We hire out washing machines to the crews that look after solar parks and large farm roofs. We want a radio-controlled tracked robot that drives over the panels and washes them with water and a brush.

1. 300 machines a year, at a middle price. Wear parts must be obtainable from the general trade.
2. It washes panels 1.9 m long in two passes, so each pass must clean at least 950 mm.
3. Overall width is at most 1350 mm, to pass between rows.
4. Mass is at most 45 kg ready to run, without the hose. Two people lift it; each lifting point takes 200 N.
5. It travels at 35 m/min or more, and works and turns on wet glass sloping up to 15 degrees.
6. It runs 3 hours on a charge, and is charged without opening its electronics.
7. Water comes at up to 10 bar through our 16 mm hose. At 3 bar it uses at most 16 l/min.
8. The hose trails behind whichever way the robot turns. It pulls with 30 N, and can bear down on its coupling with 85 N when it snags. Neither may do damage.
9. The brush's height is set between jobs, anywhere from 30 mm clear of the glass to 15 mm into it. At every setting, rigid parts stay at least 8 mm above flat glass.
10. The washing head comes off with hand tools for transport.
11. Protection is IP65. Parts reach 60 °C in the sun and are then sprayed cold.
12. Radio range is at least 100 m. A stop button on the robot, one on the transmitter, or a lost link must each stop it and hold it on the slope.
13. The maker is a small machine builder with its own machining, sheet metal, welding and assembly, and regular suppliers for castings, mouldings, extrusions, rubber, springs, printed parts, electronics and coatings.

## Design

**What the slope and the hose ask**

At the 45 kg limit, the slope pulls with 45 × 9.81 × sin 15° = 114 N, and the hose adds 30 N. The tracks need 144 N, and a friction of 144 / 426 = 0.34 on wet glass. Turning on the spot at a friction of 0.8 asks another 57 N of each track (0.8 × 441 N × 0.52 m / 4, over tracks 0.8 m apart). The worst track therefore pushes 72 + 57 = 129 N. Tracks 0.42 m apart, as close as the box allows, would need 109 N each for the turn.

The hose sets the second case. Its coupling must stand well behind the tracks, so 85 N there becomes a large moment on whatever carries it.

**Two tracks, driven from opposite corners**

Each track is a bought timing belt, 90 mm wide, with a rubber tread and a centre rib. A moulded crawler track would need its own tool. The belt has 166 teeth of 8 mm and runs on two 36-tooth wheels 520 mm apart.

In-line gear motors are simple and sealed. Each is 185 mm long, and with 690 mm between the inner plates, two would fit end to end on one axis. That would take a right and a left track unit. I drive the right track at the rear and the left one at the front instead. The two track units are then identical, turned by 180 degrees.

A motor gives 8 N m at a pitch radius of 45.8 mm, which is 175 N a track against the 129 N needed. The brush's drag can add 23 N, half of the 46 N worked out below. At 140 rpm and 288 mm a turn it runs 40 m/min. The belt pulls 55 mm out from the gearbox's face, so a stub and a ball bearing, housed on the outer plate, carry the wheel's other end. Side plates are 3.42 mm stainless sheet. Idlers slide 18 mm back to fit the belt.

**A brush wider than the chassis**

Disc brushes need several drives and leave joints between their paths. One 1100 mm roller covers the pass with 150 mm to spare.

A motor in line with the roller would take 122 mm, plus 44 mm of coupling, beyond the hood's end. The width would be 599 + 580 + 166 = 1345 mm, with 5 mm left for the cable. I put the motor near the middle, above the hood. A 12 mm shaft runs to a narrow belt case at the left end. It passes some 55 mm behind the hood's left handle, so a folded aluminium cover, held by four nuts, keeps hands off it. The 3 N m at 500 rpm becomes 46 N at the bristle tips.

The hood is the head's beam: 1.52 mm stainless, folded three times. Its front lip carries six nozzles. Doublers bonded inside spread the load of the two brackets.

**Setting the brush without a motor**

An actuator would add mass, a cable and a seal. A free hinge would rest the whole head on the bristles. I clamp the head by hand. Its brackets hook on the chassis ears and turn 15 degrees up and 7.5 down. The head's estimated 11 kg, some 120 mm ahead of the pivot, asks 13 N m. Two clamp screws at 36 mm, each with 6 kN and a friction of 0.15, hold 65 N m. Sprung pins end the lift; with both drawn back, the head tilts to 45 degrees and unhooks.

**A hose that follows**

A hose fixed to the chassis would be driven over at the first turn. A swivel on the lid carries a tube, the wand, whose coupling trails some 280 mm behind the chassis. The spindle leans back 4 degrees, so the wand lies level astern and rises 8 degrees when it swings over the brush head.

The wand is 16 × 3 mm aluminium tube. A load of 85 N at the coupling's end, 758 mm from the socket, gives 64 N m. Over a section modulus of 341 mm³ that is 189 MPa, against a yield of 240. It bends at about 108 N. I accept that: a wand is cheaper to replace than a swivel or lid, if both stand those 108 N.

**A dry box under cold spray**

The box is 1.21 mm stainless, folded and welded. A moulded box needs a large tool for 300 a year. A raised lip presses into foam under the lid, and a bonded stiffener closes the lid to a box section, to carry the wand; whether it is stiff enough isn't shown yet. Water passes through the swivel above the lid, never through the box. Hot air under cold spray would suck water past the seals, so a membrane vent lets the box breathe.

**Processes for 300 a year**

Sheet parts are laser cut and folded, which needs no dedicated tools and allows lightening windows. Wheels are cut from ready-hobbed pulley bar, so nobody cuts teeth. Axles and stubs are turned from 303 stainless, support rollers from acetal. Motors, belts, brush, bearings, latches, fittings and nozzles are bought.

**Power, cables and the stop chain**

The pack holds 29.6 V × 20 Ah = 592 Wh and sits toward the rear, against the head's weight. A capped socket in the side wall charges it, behind a diode that keeps the socket dead. Track and brush motors have plugs with different inserts, so they cannot be swapped. The brush cable has a spare turn for the head's tilt. The aerial stands outside the steel.

The lid's button and the receiver's stop relay lie in series. They alone feed the contactor, the drivers' enable inputs and the spring brakes' release, so a stop does not depend on the control board's software.

**Order of assembly and service**

Inner plates go on the cross members, then motors, rollers, wheels, belts and outer plates. The box is screwed down and filled from above, and the lid is hinged on. The head is built separately and hooked on last. A belt is changed by taking off one outer plate. The roller comes out to the right, with its pulley and the right end plate off.

**Check against the brief**

- Volume: the pieces suit the maker and its suppliers, but the hours for 300 a year have to be worked out. Wear parts: met for bearings, brush, brush belt and nozzles; open for the track belts until their tread is found; missed for the toothed wheels and support rollers, which we make. Will the buyer take these as spares from us, or pay for wheels built up from trade pulleys and rollers? Price: not costed; parts and labour must be priced before release, and the buyer asked what a middle price is.
- Cleaned strip: met, 1100 mm against 950.
- Width: met, 1226 of 1350 mm, from the right stub's end to the case screws.
- Mass: 40 to 43 kg by estimate, to which the edge sensors below add; to be weighed with them against the 45.
- Lifting: the side handles sit some 110 mm behind the centre of mass, so the hood must be lifted too, with about 100 N at 45 kg. One handle in its middle would leave that to one of the two people. The hood has two, each ahead of a side handle, and both people lift alike: about 170 N at the side and 50 N at the hood. Lifting points at 200 N: to be tested, above all those on the hood.
- Speed: met, 40 m/min against 35. Drive force on 15 degrees: met at a friction of 0.8, where the worst track asks 72 + 23 + 0.8 × 441 × 0.52 / (4 × 0.8) = 152 of 175 N, brush drag included. With the tracks 0.42 m apart it would ask 72 + 23 + 109 = 204 N. Grip on wet glass: missed so far. In a turn the worst track asks 152 / 213 = 0.71 of its load, so the tread must reach a friction of 0.8; at 0.5 the track would ask 131 / 213 = 0.61 and slip. Such a tread has still to be found and tried on wet glass.
- Three hours: 592 / 190 W = 3.1 h at an estimated mean draw; to be tested. A pack that has lost 4% of its capacity falls short, so a larger one or a lower draw has to be worked out. Charging with the box shut: met.
- Water: met, 6 × 2.3 = 13.8 of 16 l/min at 3 bar. Hot plastic holds less, and a polyurethane tube of 10 bar would fall well short in the sun. The tubes are soft polyamide, rated like the fittings for 10 bar at 60 °C. The assembled line is to be pressure tested, and the feed tube tried for kinks with the head fully up.
- Hose trailing: met, the wand turns all the way round above the rigid parts. Hose loads: met in the wand, 189 of 240 MPa; the swivel, the lid and its seal are to be tested under 85 N, and for damage at the wand's 108.
- Brush setting: met, 39 mm clear to 20 mm deep, where 30 and 15 are asked. Rigid parts: met, 12 mm at the lower stop and about 10 with the screws' play, against 8.
- Head removal: met, with a hex key; the cable unplugs and the tube pulls out.
- IP65, heat with cold spray, and radio range: to be tested, the last with a transmitter still to be chosen. How hot the pack and drivers get in the shut box must be worked out first.
- Stop and hold: met in the circuit. The lid's button is a red mushroom without a cover, since a flip cover would have to be lifted before the machine could be stopped. The brakes hold 2 × 10 N m, or 436 N at the belts, against 144 N from slope and hose; grip as above.

Weak spots that stay open:

- The head puts the centre of mass some 110 mm forward. At 45 kg on level glass, pressure under the front of the tracks may reach 11 kPa against a mean of 4.7, and more heading downhill. Panel makers must approve that, or weight must move back.
- The tracks' full 350 N against one end of the hood would leave it slightly bent; its ends need stiffening or a bumper.
- A wand swung forward can brush the soft feed tube, which must be led lower or shielded.
- The coupling beside the brush motor stays bare, some 280 mm from the nearest handle; it must get a guard.

The gravest: nothing senses the panel's edge; the operator must, and the machine could fall off a roof onto someone. Edge sensors at the ends of the tracks must stop it before its centre of mass reaches the edge, yet let it back away. When the brush just covers a panel's edge, a belt runs 105 mm from it, so they must watch the sides too. What kind of sensor tells wet glass from a drop, where it sits and how it is wired have to be worked out. Their reach and the stopping distance are to be tested on wet glass, downhill at full speed.

The model that follows has neither these sensors nor a tread proven at 0.8. Both hold up its release, and so do the other weak spots, and the wear parts until the buyer has answered.

design.py (build123d, millimetres) builds the pieces and their assembly, and ends with product, the parts list, where each made piece names the folder of its shop programs. Its other words: bodies: what moves as one, the first standing still; joins: how the copies of a body hold; joints: a tree, each at 0 in the pose drawn; stops: copies that meet at the end of a range; couples: gears, screws, belts and cables; followers: pushed along until they touch; rolls: how it runs on the floor; cables: drawn only; order: each copy with the way it comes from, and how far; show: about six seconds of the product at work; along: threaded on before the wire is fixed; pushed: stays until it is moved on; digs: goes into the ground; yearly: how many are made in a year; spec: the ratings, loads, sizes and flows of such a product; drives: what moves each axis. Part 1 of 4:

FILE: design.py
"""Tracked solar panel washing robot: x forward, y to the left, z up from the panel."""
import math

from build123d import *


# Sheet gauges, and the inside radius that each is bent to
BOX_T, BOX_R = 1.21, 1.3
HOOD_T, HOOD_R = 1.52, 2
BRACKET_T, BRACKET_R = 2.28, 2.5
PLATE_T, PLATE_R = 3.42, 4.5
SEAM = 0.2  # root gap at a folded corner
CHAMFER, MOUTH = 0.5, 0.4  # lead-in of ends and seats, and of tapped or reamed holes
CLEAR = {3: 3.4, 4: 4.5, 5: 5.5, 6: 6.6, 10: 11}
PITCH = {3: 0.5, 4: 0.7, 5: 0.8, 6: 1, 10: 1.5}
CLINCH = {3: (4.2, 6.3, 1.5), 4: (5.4, 7.9, 2)}  # hole, body, height
NUT = {4: (7, 3.2, 5), 5: (8, 4.7, 6.2), 6: (10, 5.2, 7)}  # across flats, height, height with a nylon insert
WELD_NUT = {3: (5, 7), 4: (7, 9)}  # closed at one end: depth of thread, height
WASHER = {5: (5.3, 10, 1), 6: (6.4, 12, 1.6), 10: (10.5, 20, 2)}  # ISO 7089
SHAFT_D = 12
KEY_W, KEY_L, KEY_SEAT, KEY_TOP = 4, 16, 3.5, 7.8  # DIN 6885; seat and top from the axis
CLIP_D, CLIP_W = 11.5, 1.1  # DIN 471 groove
BEARING_D, BEARING_W, BEARING_RING = 28, 8, 17.1  # 6001-2RS
BEARING_SHOULDER = 23
BEARING_FLOAT = 0.5  # behind the outer ring of an idler's or roller's second bearing, so that neither nuts nor heat clamp the balls
METAL_PRESS, PLASTIC_PRESS = 0.016, 0.1  # how much smaller than its bearing a seat is bored

# Track unit: x along it, y up from the axles, z outward from the inner plate
INNER_Y, SPAN = 345, 103  # the tracks' middles stand 0.8 m apart, which keeps a turn within the motors' force
OUTER_Z = PLATE_T + SPAN
MID_Z = PLATE_T + SPAN / 2
AXLE_X, AXLE_Z = 260, 53
PLATE_L, PLATE_H = 620, 70
WINDOWS, WINDOW_H, WINDOW_R = [(-210, 32), (0, 156), (210, 32)], 45, 10  # middle and length; they lighten the inner plate
EAR_X, EAR_R, EAR_UP = 362, 23, 9
EAR_LEAD = 1.5  # the chamfer that leads the head's brackets over the ears
FORK_PLAY = 0.5  # between each ear and its bracket; the clamp screws spring the ear out by as much with some 40 N, and it is drawn unsprung
PIVOT_X, EAR_PITCH, PIVOT_FIT = 337, 18, 6.3
SPACER_X, SPACER_D, SPACER_TAP = 178, 22, 20
ROLLER_X, ROLLER_DOWN, ROLLER_D, ROLLER_GROOVE_D, ROLLER_EDGE = 90, 14, 55.6, 51, 1
AXLE_TAP = 16
CROSS_X, CROSS_W, CROSS_H, CROSS_PITCH, CROSS_TAP = 135, 20, 30, 14, 18
CROSS_BORES, CROSS_BORE_D, CROSS_BORE_PITCH = 9, 22, 27  # they lighten the cross members
SLOT_BACK, SLOT_AHEAD, SLOT_W = 18, 5, 12.3  # with the idler 16 back, the belt's rib passes over the teeth
POST_X, POST_L, POST_W, POST_H = 290, 12, 11, 18
POST_FOOT, POST_FOOT_T, POST_PITCH = 30, 4, 20
TENSION_L, TENSION_OUT, TENSION_FLAT, TENSION_FLAT_L = 55, 13, 4, 11
AXLE_OUT, AXLE_PITCH, AXLE_NUT, NOSE_D, NOSE_L = 19, 1, (18, 6), 10, 12  # ends of the idler's axle; thin nut M12 x 1, ISO 4035
SLEEVE_D, SLEEVE_BORE, SLEEVE_NOSE = 20, 12.1, 3
HOUSING_D, HOUSING_H, HOUSING_PITCH = 54, 11, 30  # diameter and height
DOWEL_D, DOWEL_L, DOWEL_PITCH = 3, 10, 40
BELT_PITCH, BELT_TEETH, BELT_W, BELT_LAND, BELT_BACK = 8, 166, 90, 0.69, 1.5  # HTD 1328-8M
BELT_TOOTH = [(0.9, 3.3), (1.7, 2.7), (2.3, 1.6), (2.6, 0)]
RIB_W, RIB_H, RIB_GROOVE_W, RIB_GROOVE_D = 10, 5, 12, 79
TREAD_CUTS, TREAD_RIBS, TREAD_SEAM = 27, 15, 21
SPLICE_X, SPLICE_LEAN = (-150, 130), 27
WHEEL_TEETH, WHEEL_D, TOOTH_GAP, TOOTH_DEPTH, TOOTH_TIP = 36, 90.3, 5.5, 3.7, 0.8  # HTD 8M
WHEEL_R = WHEEL_TEETH * BELT_PITCH / (2 * math.pi)
RECESS_D, RECESS = 70, 8
WEB_HOLES, WEB_HOLE_D, WEB_PCD = 8, 16, 53
HUB_L = BELT_W - 2 * RECESS
AXLE_SHOULDER = HUB_L / 2 - BEARING_W
STUB_D, STUB_L, STUB_BORE_L, STUB_PRESS, STUB_KNURL = 20, 30, 48, 0.05, (12, 22)
STUB_COLLAR_D, STUB_COLLAR, SHOULDER_D = 24, 2, 16
STUB_SEAT = STUB_L + (SPAN - HUB_L) / 2 - BEARING_W
STUB_END = STUB_SEAT + BEARING_W + 3.5
MOTOR_D, MOTOR_L, MOTOR_SEAMS = 56, 185, (157, 46, 32, 18)  # from its face: the brake, the adapter ring's two sides, the output flange
MOTOR_BOSS, MOTOR_PCD, MOTOR_SHAFT, MOTOR_KEY_Z = 32, 44, 40, 29
HANDLE_PITCH, HANDLE_H, HANDLE_D, HANDLE_R, HANDLE_UP = 132, 33, 20, 18, 5
BLOCK_L, BLOCK_W, BLOCK_H, BLOCK_R, BLOCK_EDGE = 54, 24, 16, 8, 2
BLOCK_GROOVE, BLOCK_GROOVE_H, BLOCK_GROOVE_X = 2.4, 0.8, 6
PIN_D, PIN_OUT, PLUNGER_D, PLUNGER_PITCH, PLUNGER_HEX, KNOB_D, KNOB_H = 5, 8, 8, 1, (9, 2.5), 10, 7  # index plunger

# Control box
BOX_L, BOX_W, BOX_Z, BOX_TOP = 466, 296, 66, 163
FLOOR_Z = BOX_Z + BOX_T
GUTTER, LIP_Z = 12, 173.9
LID_Z, SKIRT = 180, 16
GASKET_W, GASKET_T = 12, 8  # soft closed-cell EPDM foam, which the lip squeezes by 39% with 0.25 N a millimetre
# The stiffener closes the lid to a box section, which carries the wand's leverage to hinges and latches and keeps the long sides down on the gasket
PAN_DEPTH, PAN_FLANGE, PAN_RELIEF = 22, 12, 1.5
PAN_FLOOR, PAN_EDGE, PAN_END, PAN_CUT_X = 46, 116, 201, 156  # from the middle: edge of its floor, top of its slopes, its end walls, the room for gauge and button
PAN_Z = LID_Z - BOX_T - PAN_DEPTH
BOX_SCREW_Y, BOX_SEAL_T = 127, 1  # beside the battery tray
HINGE_Y, HINGE_W, HINGE_OUT, HINGE_Z, HINGE_HOLES = 88, 44, 5, 161, 26
HINGE_UPPER, HINGE_LOWER, HINGE_T, KNUCKLE_R, LID_OPEN = 10.5, 14, 4, 4.5, 100
LATCH_W, LATCH_T, LATCH_WIRE, LATCH_PIN, LATCH_TAIL, LATCH_BASE, LATCH_HOLES = 18, 1, 2, 2.5, 31, 27, (-8, -22)  # toggle latch 50 x 18
LATCH_PIVOT, LATCH_R, BAIL_PIVOT, BAIL_REACH, LATCH_OPEN, BAIL_OPEN = 6.2, 4.8, (-5, 4.6), 17, 130, 150
CATCH_PIVOT, CATCH_W, CATCH_WINDOW, CATCH_OPEN = (-13, 3), 4, (-22.5, -13.8), 20  # its sprung safety catch
KEEPER_Z, KEEPER_HOLES, KEEPER_BACK, KEEPER_HOOK = 171.5, 10, 7, 9.5  # its catch plate
LATCH_Z = KEEPER_Z - KEEPER_BACK - BAIL_REACH
SOCKET_Z, SOCKET_D = 107, 21  # SP21 panel socket
SOCKET_GASKET_D, SOCKET_GASKET_T, SOCKET_GASKET_GAP = 28, 1.2, 1  # the socket's nut squeezes it by a sixth
FRONT_SOCKETS, REAR_SOCKET = (-110, -68), (112, 97)
PLUG_L, POLE_L = 62, 8
# Inserts that mate only with their own kind: diameter of the poles, radius of their circle, number, first angle
TRACK_POLES, BRUSH_POLES, CHARGE_POLES = [(2.5, 3.5, 2, 0), (1, 6.2, 6, 0)], [(3, 4, 2, 90)], [(3, 4.5, 3, 30)]
TRACK_CABLE, BRUSH_CABLE, LID_CABLE = 8, 6, 4  # 2 x 1.5 + 6 x 0.25 mm2, 2 x 1.5 mm2, 3 x 0.25 mm2
AERIAL_Y, AERIAL_Z, AERIAL_D = -20, 125, 12
VENT_Y, VENT_Z, VENT_D, VENT_PITCH, VENT_L = 35, 140, 16, 1.5, 10  # membrane vent M16 x 1.5, high in the rear wall and away from the spray
GAUGE_AT, GAUGE_D = (182, -80), 28
BUTTON_AT, BUTTON_D, MUSHROOM_D = (182, -116), 19, 32
BATTERY_X, BATTERY = -120, (150, 230, 75)
TRAY_H, TRAY_PLAY = 25, 1
PAD_T, PAD_SQUEEZED = 6, 4  # open-cell foam of 5 kPa, which presses the pack against its strap with four times its weight
BATTERY_Z = FLOOR_Z + HOOD_T + PAD_SQUEEZED
STRAP_W, STRAP_GAP, STRAP_FOOT, STRAP_HOLE_X = 40, 6, 18, 93
STANDOFF_D, STANDOFF_L, STANDOFF_TAP = 7.1, 10, 7.5  # ISO 13918 IT, M5
DECK_Z = FLOOR_Z + STANDOFF_L
STRAP_H = BATTERY_Z + BATTERY[2] - DECK_Z
DECK_X, DECK_L, DECK_W, DECK_POSTS = 103, 200, 256, (180, 236)
DECK_TOP = DECK_Z + PLATE_T
# Units on the electronics plate: middle, size, screw pitch
TRACK_DRIVER = ((140, 68), (80, 84, 28), (72, 76))
BRUSH_DRIVER = ((128, -16), (60, 56, 26), (52, 48))
BOARD = ((54, -58), (80, 100, 1.6), (72, 92))
CONTACTOR = ((40, 85), (38, 38, 44), 50)
FUSE = ((40, 28), (46, 22, 20), 58)
BLADE_HOLDER = ((34, 14, 16), 46)
CONTROL_FUSE, CHARGE_FUSE, BRUSH_FUSE = [(middle, *BLADE_HOLDER) for middle in ((40, 3), (48, 118), (128, -63))]
CHARGE_DIODE = ((116, 119), (38, 14, 14), 50)
RECEIVER = ((128, -100), (56, 36, 18))
DECK_WINDOWS = [(BOARD[0], (52, 72)), ((181, -45), (30, 110))]  # middle and size; they lighten the plate
BOARD_POST, FOOT_T, STRIP_H, STUD_PITCH, STUD_H = 10, 3, 16, 22, 6
BOARD_PLUGS = {"supply": (-27, 40), "lid": (-14, 40), "brakes": (2, 40), "coil": (22, 40), "receiver": (32, -38), "brush": (32, -14), "tracks": (32, 2)}
PACK_PLUG, PACK_CHARGE = (8, 60, 55), (8, 95, 60)
CHARGE_X, CHARGE_Z = -10, BATTERY_Z + PACK_CHARGE[2]  # charge socket in the left wall
CLIP_X, CLIP_Z, CLIP_BASE, CLIP_WALL = (-150, 60), 110, 19, 1.5  # cable clips on the side walls
WALL_CLIP, LID_CLIP = (10, 140), (186, -30)  # at both ends of the lid cable's loop

# Water swivel and wand: z up from the lid
SWIVEL_X, SWIVEL_RAKE = 126, 4  # the spindle leans back and the wand's socket is set up by as much: the wand lies level astern, and rises by twice the rake over the brush head
FLANGE_D, FLANGE_T, FLANGE_PCD = 72, 4, 58
BODY_D, BODY_H, NECK_D, NECK_FOOT, NECK_H, NECK_TURNED = 42, 30, 31, 34, 37, 39
PORT_Z, PORT_FLAT, PORT_D, PORT_PITCH = 18, 17.5, 16.66, 1.337  # G3/8
PORT_CORE, PORT_TAP, PLUG_THREAD_L = 15.5, 10, 6
SPINDLE_THREAD, SPINDLE_PITCH, SPINDLE_THREAD_L, BODY_TAP, WELL_DEPTH = 20, 1.5, 17, 19.5, 23
RELIEF_D, RELIEF_W, SEAL_SEAT_D, SEAL_MOUTH = 17.8, 3, 21, 0.3  # an O-ring 17 x 2 lies in the thread's relief, so the hexagon seats on metal
SPINDLE_AF, SPINDLE_HEX, STEM_D, STEM_R, STEM_H = 24, 6, 18, 1.5, 17.5
COLLAR_D, COLLAR_T = 23, 1.5  # it carries the lower bush's flange
JOURNAL_D, JOURNAL_PLAY, SPINDLE_BORE, CROSS_HOLE, SPINDLE_TAP, END_FLOAT = 18, 0.06, 7, 5, 10, 0.2
WAIST_D, WAIST_L, WAIST_RAMP = 17, 8, 2  # the lower O-ring passes the cross hole without touching its edges
SWIVEL_D, SWIVEL_H, SWIVEL_EDGE = 32, 42, 1.5
SWIVEL_BORE, GALLERY_D, GALLERY_W, WAND_PASSAGE = 18.3, 23, 8, 8  # the water runs round the spindle in the gallery
BUSH_D, BUSH_L, BUSH_FLANGE_D, BUSH_FLANGE_T = 20, 9, 26, 1  # plain bushes, which a snagged hose loads with 13 MPa
BUSH_SUNK, BUSH_RECESS_D = 0.5, 26.4
RING_Z, RING_W, RING_GROOVE_D, RING_CORD = 11, 2.65, 21.3, 2  # the cord is squeezed by 16%
SWIVEL_WASHER = (6.6, 22, 2)  # ISO 7094
PAD_W, PAD_H, PAD_OUT, PAD_BLEND = 22, 25, 18, 7
BOSS_D, BOSS_OUT = 20, 33
BOSS_LAND, BOSS_PLAY, BOSS_TAP, BOSS_FLOOR = 10.5, 0.1, 19, 20.5  # from the mouth: plain bore, thread, seat of the sealing ring
WAND_SEAL = (10, 14.5, 3)  # the wand is screwed home against it
WAND_D, WAND_WALL, WAND_L, WAND_EDGE = 16, 3, 735, 0.5
WAND_THREADS, WAND_PITCH = (8.5, 10), 1  # pipe thread M16 x 1, at the swivel and at the coupler
WAND_IN = BOSS_OUT - BOSS_FLOOR + WAND_SEAL[2]
COUPLER_L, FITTING_L, FEED_D = 48, 24, 16
BACKING_BORE, BACKING_H, BACKING_TAP = 44, PAN_DEPTH - HOOD_T, 13  # the ring under the flange, between lid and stiffener

# Brush head: origin on the roller's axis, tipped nose down with the hood's top
BRUSH_X, BRUSH_Z, HEAD_TIP = 489, 65, 5
HEAD_UP, HEAD_DOWN, HEAD_OFF = 15, 7.5, 45  # the upper stop lifts the bristles 39 clear, the lower one sets them 20 deep; with the stop pins drawn back, the head tilts on and unhooks
BRUSH_D, BRUSH_L, CORE_TUBE, CORE_L = 130, 1100, 50, 1110
CORE_WALL, CORE_PLUG, CORE_TAP, CORE_PCD = 2, 20, 12, 27
PILOT_D, PILOT_L, PILOT_PLAY, STUB_FLANGE_D, STUB_FLANGE_T = 16, 12, 0.04, 38, 3
ROLLER_FLOAT = 2  # between the right stub's shoulder and its bearing, for the scatter in a brush's length
HOOD_L, HOOD_A, HOOD_FRONT, HOOD_DOWN = 1160, 71, 30, 42
HOOD_IN = HOOD_A - HOOD_T
HOOD_LIP, LIP_UP, LIP_R = 26, 20, 12
DOUBLER_W, DOUBLER_UP = 90, 50  # inside the hood, behind each bracket's foot
END_Y = HOOD_L / 2
END_DOWN, END_CUT, END_R, END_TAB, END_TAB_START = 32, 38, 14, 24, 22
END_SCREW_IN, END_SCREWS_REAR, END_SCREWS_TOP = 13, (-30, 8), (-12, 17)
NOZZLES, NOZZLE_PITCH, NOZZLE_X, NOZZLE_HOLE, NOZZLE_THROW = 6, 227, HOOD_LIP / 2, 10, 30
NOZZLE_D, NOZZLE_THREAD_PITCH = 9.73, 0.907  # G1/8
NOZZLE_Y = [(k - (NOZZLES - 1) / 2) * NOZZLE_PITCH for k in range(NOZZLES)]
LINE_H, TUBE_D, TUBE_BORE, TEE_L, TEE_STOP, TEE_BASE, SPIGOT_L = 32, 12, 8, 48, 9, 11, 6
ELBOW_FOOT_D, ELBOW_FOOT_T = 21, 1.5
FEED_Y, FEED_LEAN, FEED_L = -40, 25, 30
LUG_D, LUG_W, LUG_OUT = 9, 10, 11  # mounting eye of a push-in fitting
TOP_HANDLE_X, TOP_HANDLE_Y = -14, 454  # on both sides, ahead of the side handles and between the spray line's fittings
UNIT_PITCH, UNIT_L, UNIT_W, UNIT_T, UNIT_H, UNIT_RING = 48, 63, 38, 5.5, 16.5, 19  # KFL001
UNIT_BACK, UNIT_SCREW_Z, UNIT_BOLT_HOLE, UNIT_HOLE = 1, 14, 7, 23
DRIVE_C, CASE_R, CASE_H, CASE_POSTS = 112.5, 33, 40, (30, 60)
CASE_Y = END_Y + PLATE_T
BELT_TAKE_UP = 2  # each way, in the slots of the drive shaft's bearing
PULLEY_TEETH, PULLEY_PITCH, PULLEY_L, PULLEY_Y = 24, 5, 28, CASE_Y + 5  # HTD 5M
BRUSH_MOTOR_Y, BRUSH_MOTOR_D, BRUSH_MOTOR_L = 44, 66, 122
MOUNT_W, MOUNT_PITCH, MOUNT_T, MOUNT_FOOT, MOUNT_STUDS = 70, 56, 5, 60, (42, 26)
COUPLING_Y, COUPLING_D, COUPLING_L = 80, 28, 44
SHAFT_Y, SHAFT_L = COUPLING_Y + 2, 534
SHAFT_KEYS = (11, SHAFT_L - 12)
COVER_Y, COVER_L, COVER_PITCH = 333, 454, 400  # the drive shaft's cover, from the motor's bracket to the bearing
COVER_IN, COVER_EDGE, COVER_H = 12, 27, 54  # from its middle: inside of its walls, edge of its feet; height inside
RIGHT_STUB_L, LEFT_STUB_L = 44, 61
LEFT_STUB_KEY = LEFT_STUB_L - 12
FOOT_W, FOOT_HOLE_Y, FOOT_HOLES, FOOT_Z = 32, 21, (-28, 4), (-40, 16)
FOOT_SLOT = 1  # each way: the brackets are set to their width on a gauge before their nuts are tightened
HOOK_OUTLINE = [(-12, 2), (-6, 20), (26, 32), (52, 32), (52, -24), (41, -17), (30, -14), (19, -19), (2, -15), (-9, -7)]

UP = (Align.CENTER, Align.CENTER, Align.MIN)
DOWN = (Align.CENTER, Align.CENTER, Align.MAX)
X, Y, Z = Vector(1, 0, 0), Vector(0, 1, 0), Vector(0, 0, 1)


def at(origin, axis=Z, across=None):
    """A place whose z points along axis, and whose x points along across."""
    axis = Vector(axis)
    return Location(Plane(origin, across or (Y if abs(axis.X) > 0.9 else X), axis))


def grid(middle, pitch):
    return [(middle[0] + i * pitch[0] / 2, middle[1] + j * pitch[1] / 2) for i in (-1, 1) for j in (-1, 1)]


def polar(radius, degrees):
    return radius * math.cos(math.radians(degrees)), radius * math.sin(math.radians(degrees))


def half_section(points):
    """The (r, z) outline of a turned piece."""
    with BuildSketch(Plane.XZ) as section:
        Polygon(*points, align=None)
    return section.sketch


def folded(plane, face, t, r):
    """The section of a bent sheet. face: the corners of one side; the metal lies to its left."""
    points = [Vector(*p) for p in face]
    ways = [(b - a).normalized() for a, b in zip(points, points[1:])]
    lefts = [Vector(-w.Y, w.X) for w in ways]
    back = [points[0] + lefts[0] * t, *(p + (a + b) * (t / (1 + a.dot(b))) for p, a, b in zip(points[1:], lefts, lefts[1:])), points[-1] + lefts[-1] * t]
    with BuildSketch(plane) as section:
        Polygon(*[(p.X, p.Y) for p in points + back[::-1]], align=None)
        for p, q, a, b in zip(points[1:], back[1:], ways, ways[1:]):
            outer, inner = (p, q) if a.cross(b).Z > 0 else (q, p)
            fillet(section.vertices().sort_by_distance(inner)[0], r)
            fillet(section.vertices().sort_by_distance(outer)[0], r + t)
    return section.sketch


def tube_outline(outer, inner, low, high, edge=CHAMFER):
    return [(inner / 2, low), (outer / 2 - edge, low), (outer / 2, low + edge), (outer / 2, high - edge), (outer / 2 - edge, high), (inner / 2, high)]


def both_ends(outline):
    """An outline from the upper end inward, and the same at the lower end."""
    upper = [(0, outline[0][1]), *outline]
    return [*upper, *[(r, -z) for r, z in upper[::-1]]]


def bearing_seat(end, press=METAL_PRESS, deep=BEARING_W):
    """The seat of a 6001 bearing in a face at z = end."""
    seat = (BEARING_D - press) / 2
    return [(seat + CHAMFER, end), (seat, end - CHAMFER), (seat, end - deep), (BEARING_SHOULDER / 2, end - deep)]


def blind_hole(d, tapped, drill):
    """A tapped hole going down from z = 0, and the drilled room under it."""
    deep = tapped + 3
    return [(0, 0), (d / 2 + MOUTH, 0), (d / 2, -MOUTH), (d / 2, -tapped), (drill / 2, -tapped), (drill / 2, -deep), (0, -deep - 0.3 * drill)]


def tapped_hole(d, tapped, core=None):
    with BuildPart() as hole:
        revolve(half_section(blind_hole(d, tapped, core or d - PITCH[d])), Axis.Z)
    return hole.part


def key_seat(z):
    """The shaft's seat for a parallel key, open toward +x."""
    with BuildPart() as seat:
        with BuildSketch(Plane((KEY_SEAT, 0, z), Z, X)):
            SlotOverall(KEY_L, KEY_W)
        extrude(amount=KEY_W)
    return seat.part


def hub_bore(length):
    with BuildPart() as bore:
        with BuildSketch():
            Circle(SHAFT_D / 2)
            Rectangle(KEY_TOP, KEY_W, align=(Align.MIN, Align.CENTER))
        extrude(amount=length)
    return bore.part


# ---------------------------------------------------------------- standard parts
def make_button_screw(d, length):
    head, high, key = {3: (5.7, 1.65, 2), 4: (7.6, 2.2, 2.5), 5: (9.5, 2.75, 3), 6: (10.5, 3.3, 4), 10: (17.5, 5.5, 6)}[d]  # ISO 7380
    with BuildPart() as screw:
        with BuildSketch(Plane.XZ):
            with BuildLine():
                Polyline((0.66 * key, high), (0, high), (0, -length), (0.4 * d, -length), (d / 2, 0.1 * d - length), (d / 2, 0), (head / 2, 0), (head / 2, 0.15 * high))
                RadiusArc((head / 2, 0.15 * high), (0.66 * key, high), -0.6 * head)
            make_face()
        revolve(axis=Axis.Z)
        with BuildSketch(Plane.XY.offset(high)):
            RegularPolygon(key / 2, 6, major_radius=False)
        extrude(amount=-0.6 * high, mode=Mode.SUBTRACT)
    return screw.part


def make_cap_screw(d, length):
    head, key = {3: (5.5, 2.5), 4: (7, 3), 5: (8.5, 4), 6: (10, 5)}[d]  # ISO 4762
    with BuildPart() as screw:
        revolve(half_section([(0, -length), (0.4 * d, -length), (d / 2, 0.1 * d - length), (d / 2, 0), (head / 2, 0), (head / 2, 0.9 * d), (head / 2 - 0.1 * d, d), (0, d)]), Axis.Z)
        with BuildSketch(Plane.XY.offset(d)):
            RegularPolygon(key / 2, 6, major_radius=False)
        extrude(amount=-0.55 * d, mode=Mode.SUBTRACT)
    return screw.part


def make_sunk_screw(d, length):
    with BuildPart() as screw:  # ISO 10642
        revolve(half_section([(0, -length), (0.4 * d, -length), (d / 2, 0.1 * d - length), (d / 2, -0.62 * d), (1.12 * d, 0), (0, 0)]), Axis.Z)
        with BuildSketch():
            RegularPolygon(0.31 * d, 6, major_radius=False)
        extrude(amount=-0.44 * d, mode=Mode.SUBTRACT)
    return screw.part


def make_set_screw(d, length):
    with BuildPart() as screw:  # ISO 4026
        revolve(half_section([(0, -length), (0.38 * d, -length), (d / 2, 0.12 * d - length), (d / 2, 0), (0, 0)]), Axis.Z)
        with BuildSketch():
            RegularPolygon(d / 4, 6, major_radius=False)
        extrude(amount=-0.4 * length, mode=Mode.SUBTRACT)
    return screw.part


def make_nut(d, flats, high):
    with BuildPart() as nut:
        with BuildSketch():
            RegularPolygon(flats / 2, 6, major_radius=False)
        extrude(amount=high)
        revolve(half_section(tube_outline(1.16 * flats, d, 0, high, min(0.08 * flats, 0.2 * high))), Axis.Z, mode=Mode.INTERSECT)
    return nut.part


def make_lock_nut(d):
    flats, high, top = NUT[d]
    with BuildPart() as nut:  # ISO 10511
        add(make_nut(d, flats, high))
        revolve(half_section([(d / 2, high), (0.47 * flats, high), (0.4 * flats, top), (d / 2, top)]), Axis.Z)
    return nut.part


def make_stud(d, length):
    with BuildPart() as stud:  # self-clinching; its head lies flush in the sheet and is left off
        revolve(half_section([(0, 0), (d / 2, 0), (d / 2, length - 0.12 * d), (0.38 * d, length), (0, length)]), Axis.Z)
    return stud.part


def make_weld_nut(d):
    (hole, body, _), (deep, high) = CLINCH[d], WELD_NUT[d]
    with BuildPart() as nut:  # closed, so the wall stays tight
        Cylinder(body / 2, high, align=UP)
        Cylinder(hole / 2 - 0.1, 1, align=DOWN)
        Cylinder(d / 2, 2 * deep, mode=Mode.SUBTRACT)
    return nut.part


def make_ring(bore, outside, thick):
    with BuildPart() as ring:
        Cylinder(outside / 2, thick, align=UP)
        Hole(bore / 2)
    return ring.part


def make_clinch_nut(d):
    shank, body, high = CLINCH[d]
    with BuildPart() as nut:
        Cylinder(body / 2, high, align=UP)
        Cylinder(shank / 2, 0.9, align=DOWN)
        Hole(d / 2)
    return nut.part


def make_outer_ring(outside, ring, wide):
    lip, rim = ring / 2 + 0.1, outside / 2 - 0.07 * outside
    with BuildPart() as outer:  # with its two seals
        revolve(half_section([(lip, 0.4), (rim, 0.4), *tube_outline(outside, 2 * rim, 0, wide, 0.3), (rim, wide - 0.4), (lip, wide - 0.4)]), Axis.Z)
    return outer.part


def inner_outline(bore, outside, low, high, edge=0.3):
    return [(bore / 2, low + edge), (bore / 2 + edge, low), (outside / 2, low), (outside / 2, high), (bore / 2 + edge, high), (bore / 2, high - edge)]


def make_inner_ring(bore, outside, wide):
    with BuildPart() as inner:
        revolve(half_section(inner_outline(bore, outside, 0, wide)), Axis.Z)
    return inner.part


def make_circlip():
    inner, lug, gap = CLIP_D / 2, 3.3, 3.3
    with BuildPart() as clip:
        with BuildSketch():
            with Locations((0, 0.36)):
                Circle(inner + 1.44)
            with Locations((0, -inner)):
                Rectangle(3 * gap, 2 * lug)
            Circle(inner + lug, mode=Mode.INTERSECT)
            Circle(inner, mode=Mode.SUBTRACT)
            Rectangle(gap, inner + 2 * lug, align=(Align.CENTER, Align.MAX), mode=Mode.SUBTRACT)
            with Locations((-gap, -inner - 0.8), (gap, -inner - 0.8)):
                Circle(0.85, mode=Mode.SUBTRACT)
        extrude(amount=1)
    return clip.part


def make_key():
    with BuildPart() as key:
        add(key_seat(0))
    return key.part


def make_spring_pin():
    with BuildPart() as pin:  # ISO 8752, drawn as driven in; 3.4 across when free
        revolve(half_section(tube_outline(DOWEL_D, 0.6 * DOWEL_D, 0, DOWEL_L, 0.3)), Axis.Z)
        Box(DOWEL_D, 0.4, DOWEL_L, align=(Align.MIN, Align.CENTER, Align.MIN), mode=Mode.SUBTRACT)
    return pin.part


def make_plunger_body():
    with BuildPart() as body:
        add(make_nut(PIN_D + 0.06, *PLUNGER_HEX))
        revolve(half_section(tube_outline(PLUNGER_D, PIN_D + 0.06, 0.5 - BLOCK_H, 1)), Axis.Z)
    return body.part


def make_stop_pin():
    low = PLUNGER_HEX[1] + 0.3
    with BuildPart() as pin:  # drawn out; pulled and turned by a quarter, it stays back
        revolve(half_section(tube_outline(PIN_D, 0, 0.5 - BLOCK_H - PIN_OUT, low + 1)), Axis.Z)
        revolve(half_section([(0, low), (0.35 * KNOB_D, low), (0.35 * KNOB_D, low + 2), *tube_outline(KNOB_D, 0, low + 3, low + KNOB_H, 0.8)[2:]]), Axis.Z)
    return pin.part


def make_o_ring(inside, outside):
    with BuildPart() as ring:  # midway between the two diameters that it seals
        Torus((inside + outside) / 4, RING_CORD / 2)
    return ring.part


def make_swivel_bush():
    with BuildPart() as bush:
        Cylinder(BUSH_FLANGE_D / 2, BUSH_FLANGE_T, align=DOWN)
        Cylinder(BUSH_D / 2, BUSH_L, align=DOWN)
        CounterSinkHole(JOURNAL_D / 2, JOURNAL_D / 2 + CHAMFER, BUSH_L, 90)
    return bush.part


def make_hex_standoff(d, flats, length):
    with BuildPart() as standoff:
        with BuildSketch():
            RegularPolygon(flats / 2, 6, major_radius=False)
            Circle(d / 2, mode=Mode.SUBTRACT)
        extrude(amount=length)
    return standoff.part


def make_floor_standoff():
    with BuildPart() as standoff:  # stud-welded, so the floor needs no hole
        Cylinder(STANDOFF_D / 2 + 1, 0.8, align=UP)
        Cylinder(STANDOFF_D / 2, STANDOFF_L, align=UP)
        with Locations((0, 0, STANDOFF_L)):
            Hole(2.5, STANDOFF_TAP)
    return standoff.part


def clip_out(d):
    """How far a clip holds the middle of its cable from the wall."""
    return d / 2 + CLIP_WALL + 1


def make_cable_clip(d):
    with BuildPart() as clip:
        Box(CLIP_BASE, CLIP_BASE, CLIP_WALL, align=UP)
        with BuildSketch(Plane.YZ):
            with Locations((0, clip_out(d))):
                Circle(d / 2 + CLIP_WALL)
                Circle(d / 2 + 0.1, mode=Mode.SUBTRACT)
        extrude(amount=4, both=True)
    return clip.part


def make_cable_tie():
    with BuildPart() as tie:  # round two turns of the brush motor's cable
        with BuildSketch():
            SlotCenterToCenter(BRUSH_CABLE, BRUSH_CABLE + 2.2)
            with Locations((0, BRUSH_CABLE / 2 + 2)):
                Rectangle(5, 4)
            SlotCenterToCenter(BRUSH_CABLE, BRUSH_CABLE + 0.2, mode=Mode.SUBTRACT)
        extrude(amount=1.8, both=True)
    return tie.part


def make_handle():
    half = HANDLE_PITCH / 2
    with BuildPart() as handle:
        with BuildLine():
            path = FilletPolyline((-half, 0, 0), (-half, 0, HANDLE_H), (half, 0, HANDLE_H), (half, 0, 0), radius=HANDLE_R)
        with BuildSketch():
            with Locations((-half, 0)):
                Circle(HANDLE_D / 2)
        sweep(path=path)
        with Locations((-half, 0), (half, 0)):
            Cylinder(3, 14, align=UP, mode=Mode.SUBTRACT)
    return handle.part


# ---------------------------------------------------------------- track units
EAR_HOLES = [PIVOT_X + k * EAR_PITCH for k in range(3)]
MOTOR_HOLES = [polar(MOTOR_PCD / 2, 45 + 90 * k) for k in range(4)]
HOUSING_HOLES = grid((0, 0), (HOUSING_PITCH, HOUSING_PITCH))
DOWEL_HOLES = [(0, side * DOWEL_PITCH / 2) for side in (-1, 1)]
POST_HOLES = [(0, side * POST_PITCH / 2) for side in (-1, 1)]
CROSS_Z = BOX_Z - CROSS_H / 2
CROSS_BORE_Y = [(k - (CROSS_BORES - 1) / 2) * CROSS_BORE_PITCH for k in range(CROSS_BORES)]
CROSS_HOLES = [(i * CROSS_X, CROSS_Z - AXLE_Z + j * CROSS_PITCH / 2) for i in (-1, 1) for j in (-1, 1)]


def shared_holes():
    """What both side plates have: spacers, roller axles, the idler's slot and its post."""
    with BuildSketch() as holes:
        with GridLocations(2 * SPACER_X, 0, 2, 1):
            Circle(CLEAR[10] / 2)
        with Locations((-ROLLER_X, -ROLLER_DOWN), (ROLLER_X, -ROLLER_DOWN)):
            Circle(CLEAR[6] / 2)
        with Locations(*[(POST_X + x, y) for x, y in POST_HOLES]):
            Circle(2)  # M4
        with Locations((AXLE_X + (SLOT_AHEAD - SLOT_BACK) / 2, 0)):
            SlotCenterToCenter(SLOT_BACK + SLOT_AHEAD, SLOT_W)
    return holes.sketch


def make_inner_plate():
    top, root = EAR_UP + EAR_R, (AXLE_X + 15, -PLATE_H / 2)
    reach = math.hypot(EAR_X - root[0], EAR_UP - root[1])
    slope = math.degrees(math.atan2(EAR_UP - root[1], EAR_X - root[0]) - math.asin(EAR_R / reach))
    under = Vector(EAR_X, EAR_UP) + Vector(*polar(EAR_R, slope - 90))
    with BuildPart() as plate:
        with BuildSketch():
            with BuildLine():
                Polyline((0, root[1]), root, under)
                ThreePointArc(under, (EAR_X + EAR_R, EAR_UP), (EAR_X, top))
                Line((EAR_X, top), (0, top))
                mirror(about=Plane.YZ)
            make_face()
            add(shared_holes(), mode=Mode.SUBTRACT)
            for x, long in WINDOWS:
                with Locations((x, (top + root[1]) / 2)):
                    RectangleRounded(long, WINDOW_H, WINDOW_R, mode=Mode.SUBTRACT)
            with Locations(*CROSS_HOLES):
                Circle(CLEAR[6] / 2, mode=Mode.SUBTRACT)
            with Locations(*[(side * x, EAR_UP) for side in (-1, 1) for x in EAR_HOLES]):
                Circle(PIVOT_FIT / 2, mode=Mode.SUBTRACT)
            with Locations((-AXLE_X, 0)):
                Circle(MOTOR_BOSS / 2 + 0.15, mode=Mode.SUBTRACT)  # pilot of the gearbox
                with Locations(*MOTOR_HOLES):
                    Circle(CLEAR[5] / 2, mode=Mode.SUBTRACT)
        extrude(amount=PLATE_T, dir=Z)
        chamfer([edge for edge in plate.faces().sort_by(Axis.Z)[-1].outer_wire().edges() if edge.center().Y > root[1] + 1], EAR_LEAD)  # from ear to ear, over the top
    return plate.part


def make_outer_plate():
    with BuildPart() as plate:
        with BuildSketch():
            SlotOverall(PLATE_L, PLATE_H)
            add(shared_holes(), mode=Mode.SUBTRACT)
            with Locations((-HANDLE_PITCH / 2, HANDLE_UP), (HANDLE_PITCH / 2, HANDLE_UP)):
                Circle(CLEAR[6] / 2, mode=Mode.SUBTRACT)
            with Locations((-AXLE_X, 0)):
                Circle(UNIT_HOLE / 2, mode=Mode.SUBTRACT)
                with Locations(*HOUSING_HOLES):
                    Circle(CLEAR[5] / 2, mode=Mode.SUBTRACT)
                with Locations(*DOWEL_HOLES):
                    Circle(DOWEL_D / 2, mode=Mode.SUBTRACT)
        extrude(amount=PLATE_T)
    return plate.part


def make_cross_member():
    with BuildPart() as bar:
        Box(CROSS_W, 2 * INNER_Y, CROSS_H)
        with Locations(*[at((CROSS_W / 2, y, 0), X) for y in CROSS_BORE_Y]):
            Hole(CROSS_BORE_D / 2)
        with Locations(*[at((0, side * INNER_Y, j * CROSS_PITCH / 2), Y * side) for side in (-1, 1) for j in (-1, 1)]):
            add(tapped_hole(6, CROSS_TAP), mode=Mode.SUBTRACT)
        with Locations((0, -BOX_SCREW_Y, CROSS_H / 2), (0, BOX_SCREW_Y, CROSS_H / 2)):
            add(tapped_hole(6, CROSS_TAP), mode=Mode.SUBTRACT)
    return bar.part


def make_spacer():
    with BuildPart() as spacer:
        revolve(half_section(tube_outline(SPACER_D, 0, 0, SPAN)), Axis.Z)
        with Locations(at((0, 0, SPAN)), at((0, 0, 0), -Z)):
            add(tapped_hole(10, SPACER_TAP), mode=Mode.SUBTRACT)
    return spacer.part


WEB_PLACES = [polar(WEB_PCD / 2, (k + 0.5) * 360 / WEB_HOLES) for k in range(WEB_HOLES)]


def pulley_section():
    """Stock HTD 8M pulley bar, solid and ready hobbed, that drive wheels and idlers are cut from."""
    with BuildSketch() as section:
        Circle(WHEEL_D / 2)
        with PolarLocations(WHEEL_D / 2, WHEEL_TEETH, 180 / WHEEL_TEETH):
            SlotOverall(2 * TOOTH_DEPTH, TOOTH_GAP, mode=Mode.SUBTRACT)
        fillet([v for v in section.vertices() if math.hypot(v.X, v.Y) > WHEEL_D / 2 - 0.01 and abs(v.Y) > 0.01], TOOTH_TIP)
    return section.sketch


def recess_outline(side, hole):
    return [(r, side * z) for r, z in ((RECESS_D / 2 + CHAMFER, BELT_W / 2), (RECESS_D / 2, BELT_W / 2 - CHAMFER), (RECESS_D / 2, HUB_L / 2), (hole / 2, HUB_L / 2))]


def wheel_blank():
    with BuildPart() as wheel:
        extrude(pulley_section(), BELT_W / 2, both=True)
        with Locations(*WEB_PLACES):
            Hole(WEB_HOLE_D / 2)
        for side in (-1, 1):
            revolve(half_section([(0, side * BELT_W / 2), *recess_outline(side, 0)]), Axis.Z, mode=Mode.SUBTRACT)
        with BuildSketch():
            Circle(WHEEL_D)
            Circle(RIB_GROOVE_D / 2, mode=Mode.SUBTRACT)
        extrude(amount=RIB_GROOVE_W / 2, both=True, mode=Mode.SUBTRACT)
    return wheel.part


STUB_BORE = [(STUB_D / 2 + CHAMFER, HUB_L / 2), (STUB_D / 2, HUB_L / 2 - CHAMFER), (STUB_D / 2, HUB_L / 2 - STUB_BORE_L)]


def make_drive_wheel():
    end, floor = HUB_L / 2, HUB_L / 2 - STUB_BORE_L
    with BuildPart() as wheel:
        add(wheel_blank())
        revolve(half_section([(0, end), *STUB_BORE, (0, floor)]), Axis.Z, mode=Mode.SUBTRACT)
        with Locations((0, 0, -end)):
            add(hub_bore(HUB_L - STUB_BORE_L), mode=Mode.SUBTRACT)
            Cone(SHAFT_D / 2 + CHAMFER, SHAFT_D / 2, CHAMFER, align=UP, mode=Mode.SUBTRACT)
    return wheel.part


def hub_seat(side, press=METAL_PRESS):
    """A seat of an idler or roller. The bearing at -z stops on the hub's shoulder; the one at +z is pressed by both rings, and stops on the axle's."""
    return [(r, side * z) for r, z in bearing_seat(HUB_L / 2, press, BEARING_W + BEARING_FLOAT if side > 0 else BEARING_W)]


def hub_seats(press=METAL_PRESS):
    return [(0, HUB_L / 2), *hub_seat(1, press), *hub_seat(-1, press)[::-1], (0, -HUB_L / 2)]


def make_idler_wheel():
    with BuildPart() as wheel:
        add(wheel_blank())
        revolve(half_section(hub_seats()), Axis.Z, mode=Mode.SUBTRACT)
    return wheel.part


def make_support_roller():
    with BuildPart() as roller:
        revolve(half_section(tube_outline(ROLLER_D, 0, -HUB_L / 2, HUB_L / 2, ROLLER_EDGE)), Axis.Z)
        revolve(half_section(hub_seats(PLASTIC_PRESS)), Axis.Z, mode=Mode.SUBTRACT)
        with BuildSketch():
            Circle(ROLLER_D)
            Circle(ROLLER_GROOVE_D / 2, mode=Mode.SUBTRACT)
        extrude(amount=RIB_GROOVE_W / 2, both=True, mode=Mode.SUBTRACT)
    return roller.part


def clip_groove(z):
    with BuildPart() as groove:
        with BuildSketch(Plane.XY.offset(z)):
            Circle(SHAFT_D)
            Circle(CLIP_D / 2, mode=Mode.SUBTRACT)
        extrude(amount=CLIP_W)
    return groove.part


CLIP_GROOVES = (-HUB_L / 2 - CLIP_W, HUB_L / 2)
IDLER_AXLE_L = SPAN + 2 * (PLATE_T + AXLE_OUT)
AXLE_THREAD = (SPAN / 2 + 1, IDLER_AXLE_L / 2 - NOSE_L)
TENSION_Z = SPAN / 2 + PLATE_T + TENSION_OUT


def journal_outline(end):
    return [(SHAFT_D / 2 - CHAMFER, end), (SHAFT_D / 2, end - CHAMFER), (SHAFT_D / 2, AXLE_SHOULDER), (SHOULDER_D / 2, AXLE_SHOULDER)]


def make_roller_axle():
    with BuildPart() as axle:
        revolve(half_section(both_ends(journal_outline(SPAN / 2))), Axis.Z)
        add([clip_groove(z) for z in CLIP_GROOVES], mode=Mode.SUBTRACT)
        with Locations(at((0, 0, SPAN / 2)), at((0, 0, -SPAN / 2), -Z)):
            add(tapped_hole(6, AXLE_TAP), mode=Mode.SUBTRACT)
    return axle.part


IDLER_END = [(NOSE_D / 2 - CHAMFER, IDLER_AXLE_L / 2), (NOSE_D / 2, IDLER_AXLE_L / 2 - CHAMFER), (NOSE_D / 2, AXLE_THREAD[1]), *journal_outline(AXLE_THREAD[1])]


def make_idler_axle():
    end = IDLER_AXLE_L / 2
    with BuildPart() as axle:  # its nuts clamp each plate through a sleeve and a bearing's inner ring against the shoulder
        revolve(half_section(both_ends(IDLER_END)), Axis.Z)
        with Locations((-TENSION_FLAT - SHAFT_D / 2, 0, end), (-TENSION_FLAT - SHAFT_D / 2, 0, -end)):
            Box(SHAFT_D, SHAFT_D, 2 * TENSION_FLAT_L, mode=Mode.SUBTRACT)  # flats for the lock nuts
        with Locations(at((0, 0, TENSION_Z), X), at((0, 0, -TENSION_Z), X)):
            Cylinder(2.5, 2 * SHAFT_D, mode=Mode.SUBTRACT)  # M5
    return axle.part


SLEEVE_L = (SPAN - HUB_L) / 2
SLEEVE_NOSE_OUTLINE = [(SHOULDER_D / 2 - 0.3, 0), (SHOULDER_D / 2, 0.3), (SHOULDER_D / 2, SLEEVE_NOSE), (SLEEVE_D / 2, SLEEVE_NOSE + (SLEEVE_D - SHOULDER_D) / 2)]


def make_idler_sleeve():
    with BuildPart() as sleeve:  # its nose bears on the inner ring alone
        revolve(half_section([(0, 0), *SLEEVE_NOSE_OUTLINE, *tube_outline(SLEEVE_D, 0, 0, SLEEVE_L)[3:]]), Axis.Z)
        with Locations(at((0, 0, 0), -Z), at((0, 0, SLEEVE_L))):
            CounterSinkHole(SLEEVE_BORE / 2, SLEEVE_BORE / 2 + 0.3, SLEEVE_L, 90)
    return sleeve.part


def make_tension_post():
    with BuildPart() as post:
        Box(POST_L, POST_FOOT, POST_FOOT_T, align=UP)
        Box(POST_L, POST_W, POST_H, align=UP)
        with Locations(*POST_HOLES):
            Hole(CLEAR[4] / 2)
        with Locations(at((0, 0, TENSION_OUT), X)):
            Cylinder(CLEAR[5] / 2, 2 * POST_L, mode=Mode.SUBTRACT)
    return post.part


STUB_FIT = (STUB_D + STUB_PRESS) / 2
STUB_OUTLINE = [(0, 0), (STUB_FIT - 0.5, 0), (STUB_FIT, 1.5), (STUB_FIT, STUB_L), (STUB_COLLAR_D / 2, STUB_L), (STUB_COLLAR_D / 2, STUB_L + STUB_COLLAR), (SHOULDER_D / 2, STUB_L + STUB_COLLAR),
                (SHOULDER_D / 2, STUB_SEAT), (SHAFT_D / 2, STUB_SEAT), (SHAFT_D / 2, STUB_END - CHAMFER), (SHAFT_D / 2 - CHAMFER, STUB_END), (0, STUB_END)]


def make_wheel_stub():
    with BuildPart() as stub:
        revolve(half_section(STUB_OUTLINE), Axis.Z)  # the seat's knurl is left plain
        add(clip_groove(STUB_SEAT + BEARING_W), mode=Mode.SUBTRACT)
    return stub.part


def make_bearing_housing():
    with BuildPart() as housing:
        revolve(half_section([*tube_outline(HOUSING_D, BEARING_SHOULDER, 0, HOUSING_H)[:-1], *bearing_seat(HOUSING_H)]), Axis.Z)
        with Locations(*[at((x, y, 0), -Z) for x, y in HOUSING_HOLES]):
            CounterSinkHole(2.5, 2.5 + MOUTH, HOUSING_H, 90)  # M5
        with Locations(*[(x, y, HOUSING_H) for x, y in DOWEL_HOLES]):
            CounterSinkHole(DOWEL_D / 2, DOWEL_D / 2 + MOUTH, HOUSING_H, 90)
    return housing.part


def on_belt(s, radius, pitch_radius, centres):
    """The point s along a belt's pitch line, clockwise from the top of the wheel at -x, and the angle there."""
    wrap = math.pi * pitch_radius
    if s >= centres + wrap:
        x, y, angle = on_belt(s - centres - wrap, radius, pitch_radius, centres)
        return -x, -y, angle + 180
    if s < centres:
        return s - centres / 2, radius, 90
    angle = 90 - math.degrees((s - centres) / pitch_radius)
    return centres / 2 + polar(radius, angle)[0], polar(radius, angle)[1], angle


def belt_section(teeth, pitch, pitch_radius, centres, land, back, tooth):
    flank = [*[(-u, h) for u, h in tooth[::-1]], *tooth]
    with BuildSketch() as section:
        SlotCenterToCenter(centres, 2 * (pitch_radius + back))
        Polygon(*[on_belt((k + 0.5) * pitch + u, pitch_radius - land - h, pitch_radius, centres)[:2] for k in range(teeth) for u, h in flank][::-1], align=None, mode=Mode.SUBTRACT)
    return section.sketch

def make_track_belt():
    step = BELT_W / TREAD_RIBS
    cuts = [on_belt((k + 0.1) * BELT_TEETH * BELT_PITCH / TREAD_CUTS, AXLE_Z, WHEEL_R, 2 * AXLE_X) for k in range(TREAD_CUTS)]
    with BuildPart() as tread:
        with BuildSketch():
            SlotCenterToCenter(2 * AXLE_X, 2 * AXLE_Z)
            SlotCenterToCenter(2 * AXLE_X, 2 * WHEEL_R, mode=Mode.SUBTRACT)
            with Locations(*[Location((x, y), angle) for x, y, angle in cuts]):
                Rectangle(7, 2.5, mode=Mode.SUBTRACT)
        extrude(amount=BELT_W / 2, both=True)
        with BuildSketch(*[Plane.XY.offset(k * step - BELT_W / 2) for k in range(1, TREAD_RIBS)]):  # rough top as ribs
            SlotCenterToCenter(2 * AXLE_X, 2 * AXLE_Z + 2)
            SlotCenterToCenter(2 * AXLE_X, 2 * AXLE_Z - 2.4, mode=Mode.SUBTRACT)
        extrude(amount=0.7, both=True, mode=Mode.SUBTRACT)
        with BuildSketch(Plane.XY.offset(TREAD_SEAM - BELT_W / 2)):  # the tread is laid in two strips
            SlotCenterToCenter(2 * AXLE_X, 2 * AXLE_Z + 2)
            SlotCenterToCenter(2 * AXLE_X, 2 * AXLE_Z - 6, mode=Mode.SUBTRACT)
        extrude(amount=1, both=True, mode=Mode.SUBTRACT)
        for low, high in ((0, TREAD_SEAM), (TREAD_SEAM, BELT_W)):  # each has slanted splices
            ahead = (high - low) * math.tan(math.radians(SPLICE_LEAN))
            with BuildSketch(*[Plane((side * x, side * AXLE_Z, -BELT_W / 2), X * side, Y * -side) for side in (-1, 1) for x in SPLICE_X]):
                Polygon((ahead, low), (ahead + 1.2, low), (1.2, high), (0, high), align=None)
            extrude(amount=2, both=True, mode=Mode.SUBTRACT)
    with BuildPart() as belt:
        extrude(belt_section(BELT_TEETH, BELT_PITCH, WHEEL_R, 2 * AXLE_X, BELT_LAND, BELT_BACK, BELT_TOOTH), BELT_W / 2, both=True)
        with BuildSketch():  # guide rib
            SlotCenterToCenter(2 * AXLE_X, 2 * WHEEL_R)
            SlotCenterToCenter(2 * AXLE_X, 2 * (WHEEL_R - BELT_LAND - RIB_H), mode=Mode.SUBTRACT)
        extrude(amount=RIB_W / 2, both=True)
        add(tread.part)
    return belt.part


OUTPUT_ROOM = [(SHAFT_D / 2 + 0.1, -4), (SHOULDER_D / 2 + 0.1, -4), (SHOULDER_D / 2 + 0.1, -10), (0, -10)]


def make_track_motor():
    r = MOTOR_D / 2
    seams = [p for z in MOTOR_SEAMS for p in ((r, -z - 1), (r - 1, -z), (r, 1 - z))]
    with BuildPart() as motor:  # gearbox, adapter ring, motor and brake in one sealed case
        revolve(half_section([(0, -MOTOR_L), (r - 2, -MOTOR_L), (r, 2 - MOTOR_L), *seams, (r, 0), (MOTOR_BOSS / 2, 0), (MOTOR_BOSS / 2, 3), (SHAFT_D / 2 + 0.1, 3), *OUTPUT_ROOM]), Axis.Z)
        with Locations(*MOTOR_HOLES):
            Cylinder(2.5, 10, align=DOWN, mode=Mode.SUBTRACT)
        with Locations((0, 0, -MOTOR_L)):
            Cylinder(7, 12, align=DOWN)  # cable gland
    return motor.part


def make_motor_shaft(length, key_z):
    with BuildPart() as shaft:
        revolve(half_section(tube_outline(SHAFT_D, 0, -9.9, length)), Axis.Z)
        with Locations((0, 0, -7)):
            Cylinder(SHOULDER_D / 2, 5.8)  # the gearbox's output bearing
        add(key_seat(key_z), mode=Mode.SUBTRACT)
    return shaft.part


BLOCK_HOLES = [(-EAR_PITCH, 6), (0, PLUNGER_D), (EAR_PITCH, 6)]  # M6, M8 x 1, M6


def make_clamp_block():
    with BuildPart() as block:
        with BuildSketch():
            RectangleRounded(BLOCK_L, BLOCK_W, BLOCK_R)
        extrude(amount=BLOCK_H)
        chamfer(block.edges().group_by(Axis.Z)[-1], BLOCK_EDGE)
        with Locations((-BLOCK_GROOVE_X, 0, BLOCK_H), (BLOCK_GROOVE_X, 0, BLOCK_H)):
            Box(BLOCK_GROOVE, 2 * BLOCK_W, BLOCK_GROOVE_H, align=DOWN, mode=Mode.SUBTRACT)
        for x, d in BLOCK_HOLES:
            with Locations(at((x, 0, 0), -Z), at((x, 0, BLOCK_H))):
                CounterSinkHole(d / 2, d / 2 + MOUTH, BLOCK_H, 90)
    return block.part


# ---------------------------------------------------------------- control box
BOX_BEND = BOX_T + BOX_R
LIP_X, LIP_Y = BOX_L / 2 - GUTTER, BOX_W / 2 - GUTTER
BOX_SCREWS = grid((0, 0), (2 * CROSS_X, 2 * BOX_SCREW_Y))
DECK_SCREWS = grid((DECK_X, 0), DECK_POSTS)
STRAP_SCREWS = [(BATTERY_X - STRAP_HOLE_X, 0), (BATTERY_X + STRAP_HOLE_X, 0)]
HINGE_SCREWS = [side * HINGE_Y + j * HINGE_HOLES / 2 for side in (-1, 1) for j in (-1, 1)]
LATCH_SCREWS = [(side * HINGE_Y, LATCH_Z + up) for side in (-1, 1) for up in LATCH_HOLES]
KEEPER_SCREWS = [side * HINGE_Y + j * KEEPER_HOLES / 2 for side in (-1, 1) for j in (-1, 1)]
FLANGE_HOLES, PAN_HOLES = [[polar(FLANGE_PCD / 2, first + 90 * k) for k in range(4)] for first in (45, 0)]


def make_box_tub():
    right = [(BOX_W / 2, BOX_Z), (BOX_W / 2, BOX_TOP), (LIP_Y, BOX_TOP), (LIP_Y, LIP_Z)]
    lip_end = LIP_X - BOX_T - SEAM
    with BuildPart() as tub:
        extrude(folded(Plane.YZ, [*[(-y, z) for y, z in right[::-1]], *right], BOX_T, BOX_R), BOX_L / 2, both=True)
        with Locations((lip_end + GUTTER, 0, BOX_TOP), (-lip_end - GUTTER, 0, BOX_TOP)):
            Box(2 * GUTTER, 2 * (LIP_Y + BOX_R), 4 * GUTTER, mode=Mode.SUBTRACT)  # the lips stop at those of the end walls
        with Locations(*[(x, y, BOX_Z) for x, y in BOX_SCREWS]):
            Cylinder(CLEAR[6] / 2, 4 * BOX_T, mode=Mode.SUBTRACT)
        with Locations(at((CHARGE_X, BOX_W / 2, CHARGE_Z), Y)):
            Cylinder((SOCKET_D + 0.3) / 2, 4 * BOX_T, mode=Mode.SUBTRACT)
    return tub.part


def end_wall(holes):
    """An end wall at +x with its gutter and lip; holes: (y, z, diameter)."""
    shoulder = BOX_TOP - BOX_BEND
    with BuildPart() as wall:
        extrude(folded(Plane.XZ, [(BOX_L / 2, shoulder - 10), (BOX_L / 2, BOX_TOP), (LIP_X, BOX_TOP), (LIP_X, LIP_Z)], BOX_T, BOX_R), LIP_Y + BOX_R - SEAM, both=True)
        with BuildSketch(Plane.YZ.offset(BOX_L / 2)) as face:
            with Locations((0, FLOOR_Z)):
                Rectangle(BOX_W - 2 * BOX_T, shoulder - FLOOR_Z, align=(Align.CENTER, Align.MIN))
            fillet(face.vertices().group_by(Axis.Y)[0], BOX_R)
        extrude(amount=-BOX_T)
        for y, z, d in holes:
            with Locations(at((BOX_L / 2, y, z), X)):
                Cylinder(d / 2, 4 * BOX_T, mode=Mode.SUBTRACT)
    return wall.part


def make_front_wall():
    return end_wall([(y, SOCKET_Z, SOCKET_D + 0.3) for y in FRONT_SOCKETS] + [(y, HINGE_Z - HINGE_LOWER, CLINCH[4][0]) for y in HINGE_SCREWS])


def make_rear_wall():
    return end_wall([(-REAR_SOCKET[0], REAR_SOCKET[1], SOCKET_D + 0.3), (-AERIAL_Y, AERIAL_Z, AERIAL_D + 0.3), (-VENT_Y, VENT_Z, VENT_D + 0.3)] + [(y, z, CLINCH[3][0]) for y, z in LATCH_SCREWS])


def make_lid():
    low = LID_Z - SKIRT
    with BuildPart() as lid:
        for plane, across, along in ((Plane.YZ, BOX_W / 2, BOX_L / 2), (Plane.XZ, BOX_L / 2, BOX_W / 2)):
            extrude(folded(plane, [(across, low), (across, LID_Z), (-across, LID_Z), (-across, low)], BOX_T, BOX_R), along - BOX_BEND, both=True)
            with BuildSketch(plane):  # the skirts run on to the corners, which are welded and dressed; drawn as folded
                with Locations((across - BOX_T / 2, low), (BOX_T / 2 - across, low)):
                    Rectangle(BOX_T, SKIRT - BOX_BEND, align=(Align.CENTER, Align.MIN))
            extrude(amount=along - BOX_T - SEAM / 2, both=True)
        for (x, y), d in [(GAUGE_AT, GAUGE_D + 0.3), (BUTTON_AT, BUTTON_D + 0.3), *[((SWIVEL_X + x, y), CLEAR[5]) for x, y in FLANGE_HOLES]]:
            with Locations((x, y, LID_Z)):
                Cylinder(d / 2, 4 * BOX_T, mode=Mode.SUBTRACT)
        with Locations(*[at((BOX_L / 2, y, HINGE_Z + HINGE_UPPER), X) for y in HINGE_SCREWS]):
            Cylinder(CLINCH[4][0] / 2, 4 * BOX_T, mode=Mode.SUBTRACT)
        with Locations(*[at((-BOX_L / 2, y, KEEPER_Z), X) for y in KEEPER_SCREWS]):
            Cylinder(CLINCH[3][0] / 2, 4 * BOX_T, mode=Mode.SUBTRACT)
    return lid.part


def make_lid_gasket():
    with BuildPart() as gasket:
        with BuildSketch():
            RectangleRounded(2 * LIP_X + GASKET_W, 2 * LIP_Y + GASKET_W, 5)
            RectangleRounded(2 * LIP_X - GASKET_W, 2 * LIP_Y - GASKET_W, 2, mode=Mode.SUBTRACT)
        extrude(amount=GASKET_T)
    return gasket.part


def make_lid_stiffener():
    rim, wall = PAN_DEPTH - HOOD_T, PAN_FLOOR - PAN_RELIEF
    with BuildPart() as pan:
        for plane, half, along in ((Plane.YZ, [(PAN_FLOOR, 0), (PAN_EDGE, rim), (PAN_EDGE + PAN_FLANGE, rim)], PAN_END - HOOD_T - HOOD_R - PAN_RELIEF),
                                   (Plane.XZ, [(PAN_END, 0), (PAN_END, rim), (PAN_END + PAN_FLANGE, rim)], wall)):
            extrude(folded(plane, [*[(-u, z) for u, z in half[::-1]], *half], HOOD_T, HOOD_R), along, both=True)
        with Locations((PAN_CUT_X, -wall, 0)):
            Box(PAN_END, PAN_EDGE, 4 * PAN_DEPTH, align=(Align.MIN, Align.MAX, Align.CENTER), mode=Mode.SUBTRACT)
        with Locations(*[(SWIVEL_X + x, y, HOOD_T) for x, y in PAN_HOLES]):
            Hole(CLEAR[5] / 2)
    return pan.part


def make_backing_ring():
    with BuildPart() as ring:  # its holes are blind, so no water passes the flange's screws
        revolve(half_section(tube_outline(FLANGE_D, BACKING_BORE, 0, BACKING_H)), Axis.Z)
        with Locations(*[at((x, y, BACKING_H)) for x, y in FLANGE_HOLES], *[at((x, y, 0), -Z) for x, y in PAN_HOLES]):
            add(tapped_hole(5, BACKING_TAP), mode=Mode.SUBTRACT)
    return ring.part


def hinge_leaf(side, hole):
    """A leaf on the wall at x = -HINGE_OUT, above (1) or below (-1) the pin, which runs along y."""
    with BuildPart() as leaf:
        with BuildSketch(Plane.YZ.offset(-HINGE_OUT)) as face:
            with Locations((0, side * (HINGE_OUT + hole + 8) / 2)):
                Rectangle(HINGE_W, hole + 8 - HINGE_OUT)
            fillet(face.vertices().group_by(Axis.Y)[-(side > 0)], 3)
        extrude(amount=HINGE_T)
        bands = [(0, HINGE_W / 3 - 0.4)] if side > 0 else [(-HINGE_W / 3, HINGE_W / 3), (HINGE_W / 3, HINGE_W / 3)]
        for y, wide in bands:
            with BuildSketch(Plane.XZ.offset(y)):
                Circle(KNUCKLE_R)
                with Locations((HINGE_T / 2 - HINGE_OUT + 0.3, side * HINGE_OUT / 2)):
                    Rectangle(HINGE_T - 0.6, HINGE_OUT + 0.2)
            extrude(amount=wide / 2, both=True)
        with Locations(*[at((HINGE_T - HINGE_OUT, y, side * hole), X) for y in (-HINGE_HOLES / 2, HINGE_HOLES / 2)]):
            CounterSinkHole(CLEAR[4] / 2, 4.5, HINGE_T, 90)
    return leaf.part


def make_fixed_leaf():
    with BuildPart() as leaf:
        add(hinge_leaf(-1, HINGE_LOWER))
        Cylinder(2, HINGE_W, rotation=(90, 0, 0))  # the pin
    return leaf.part
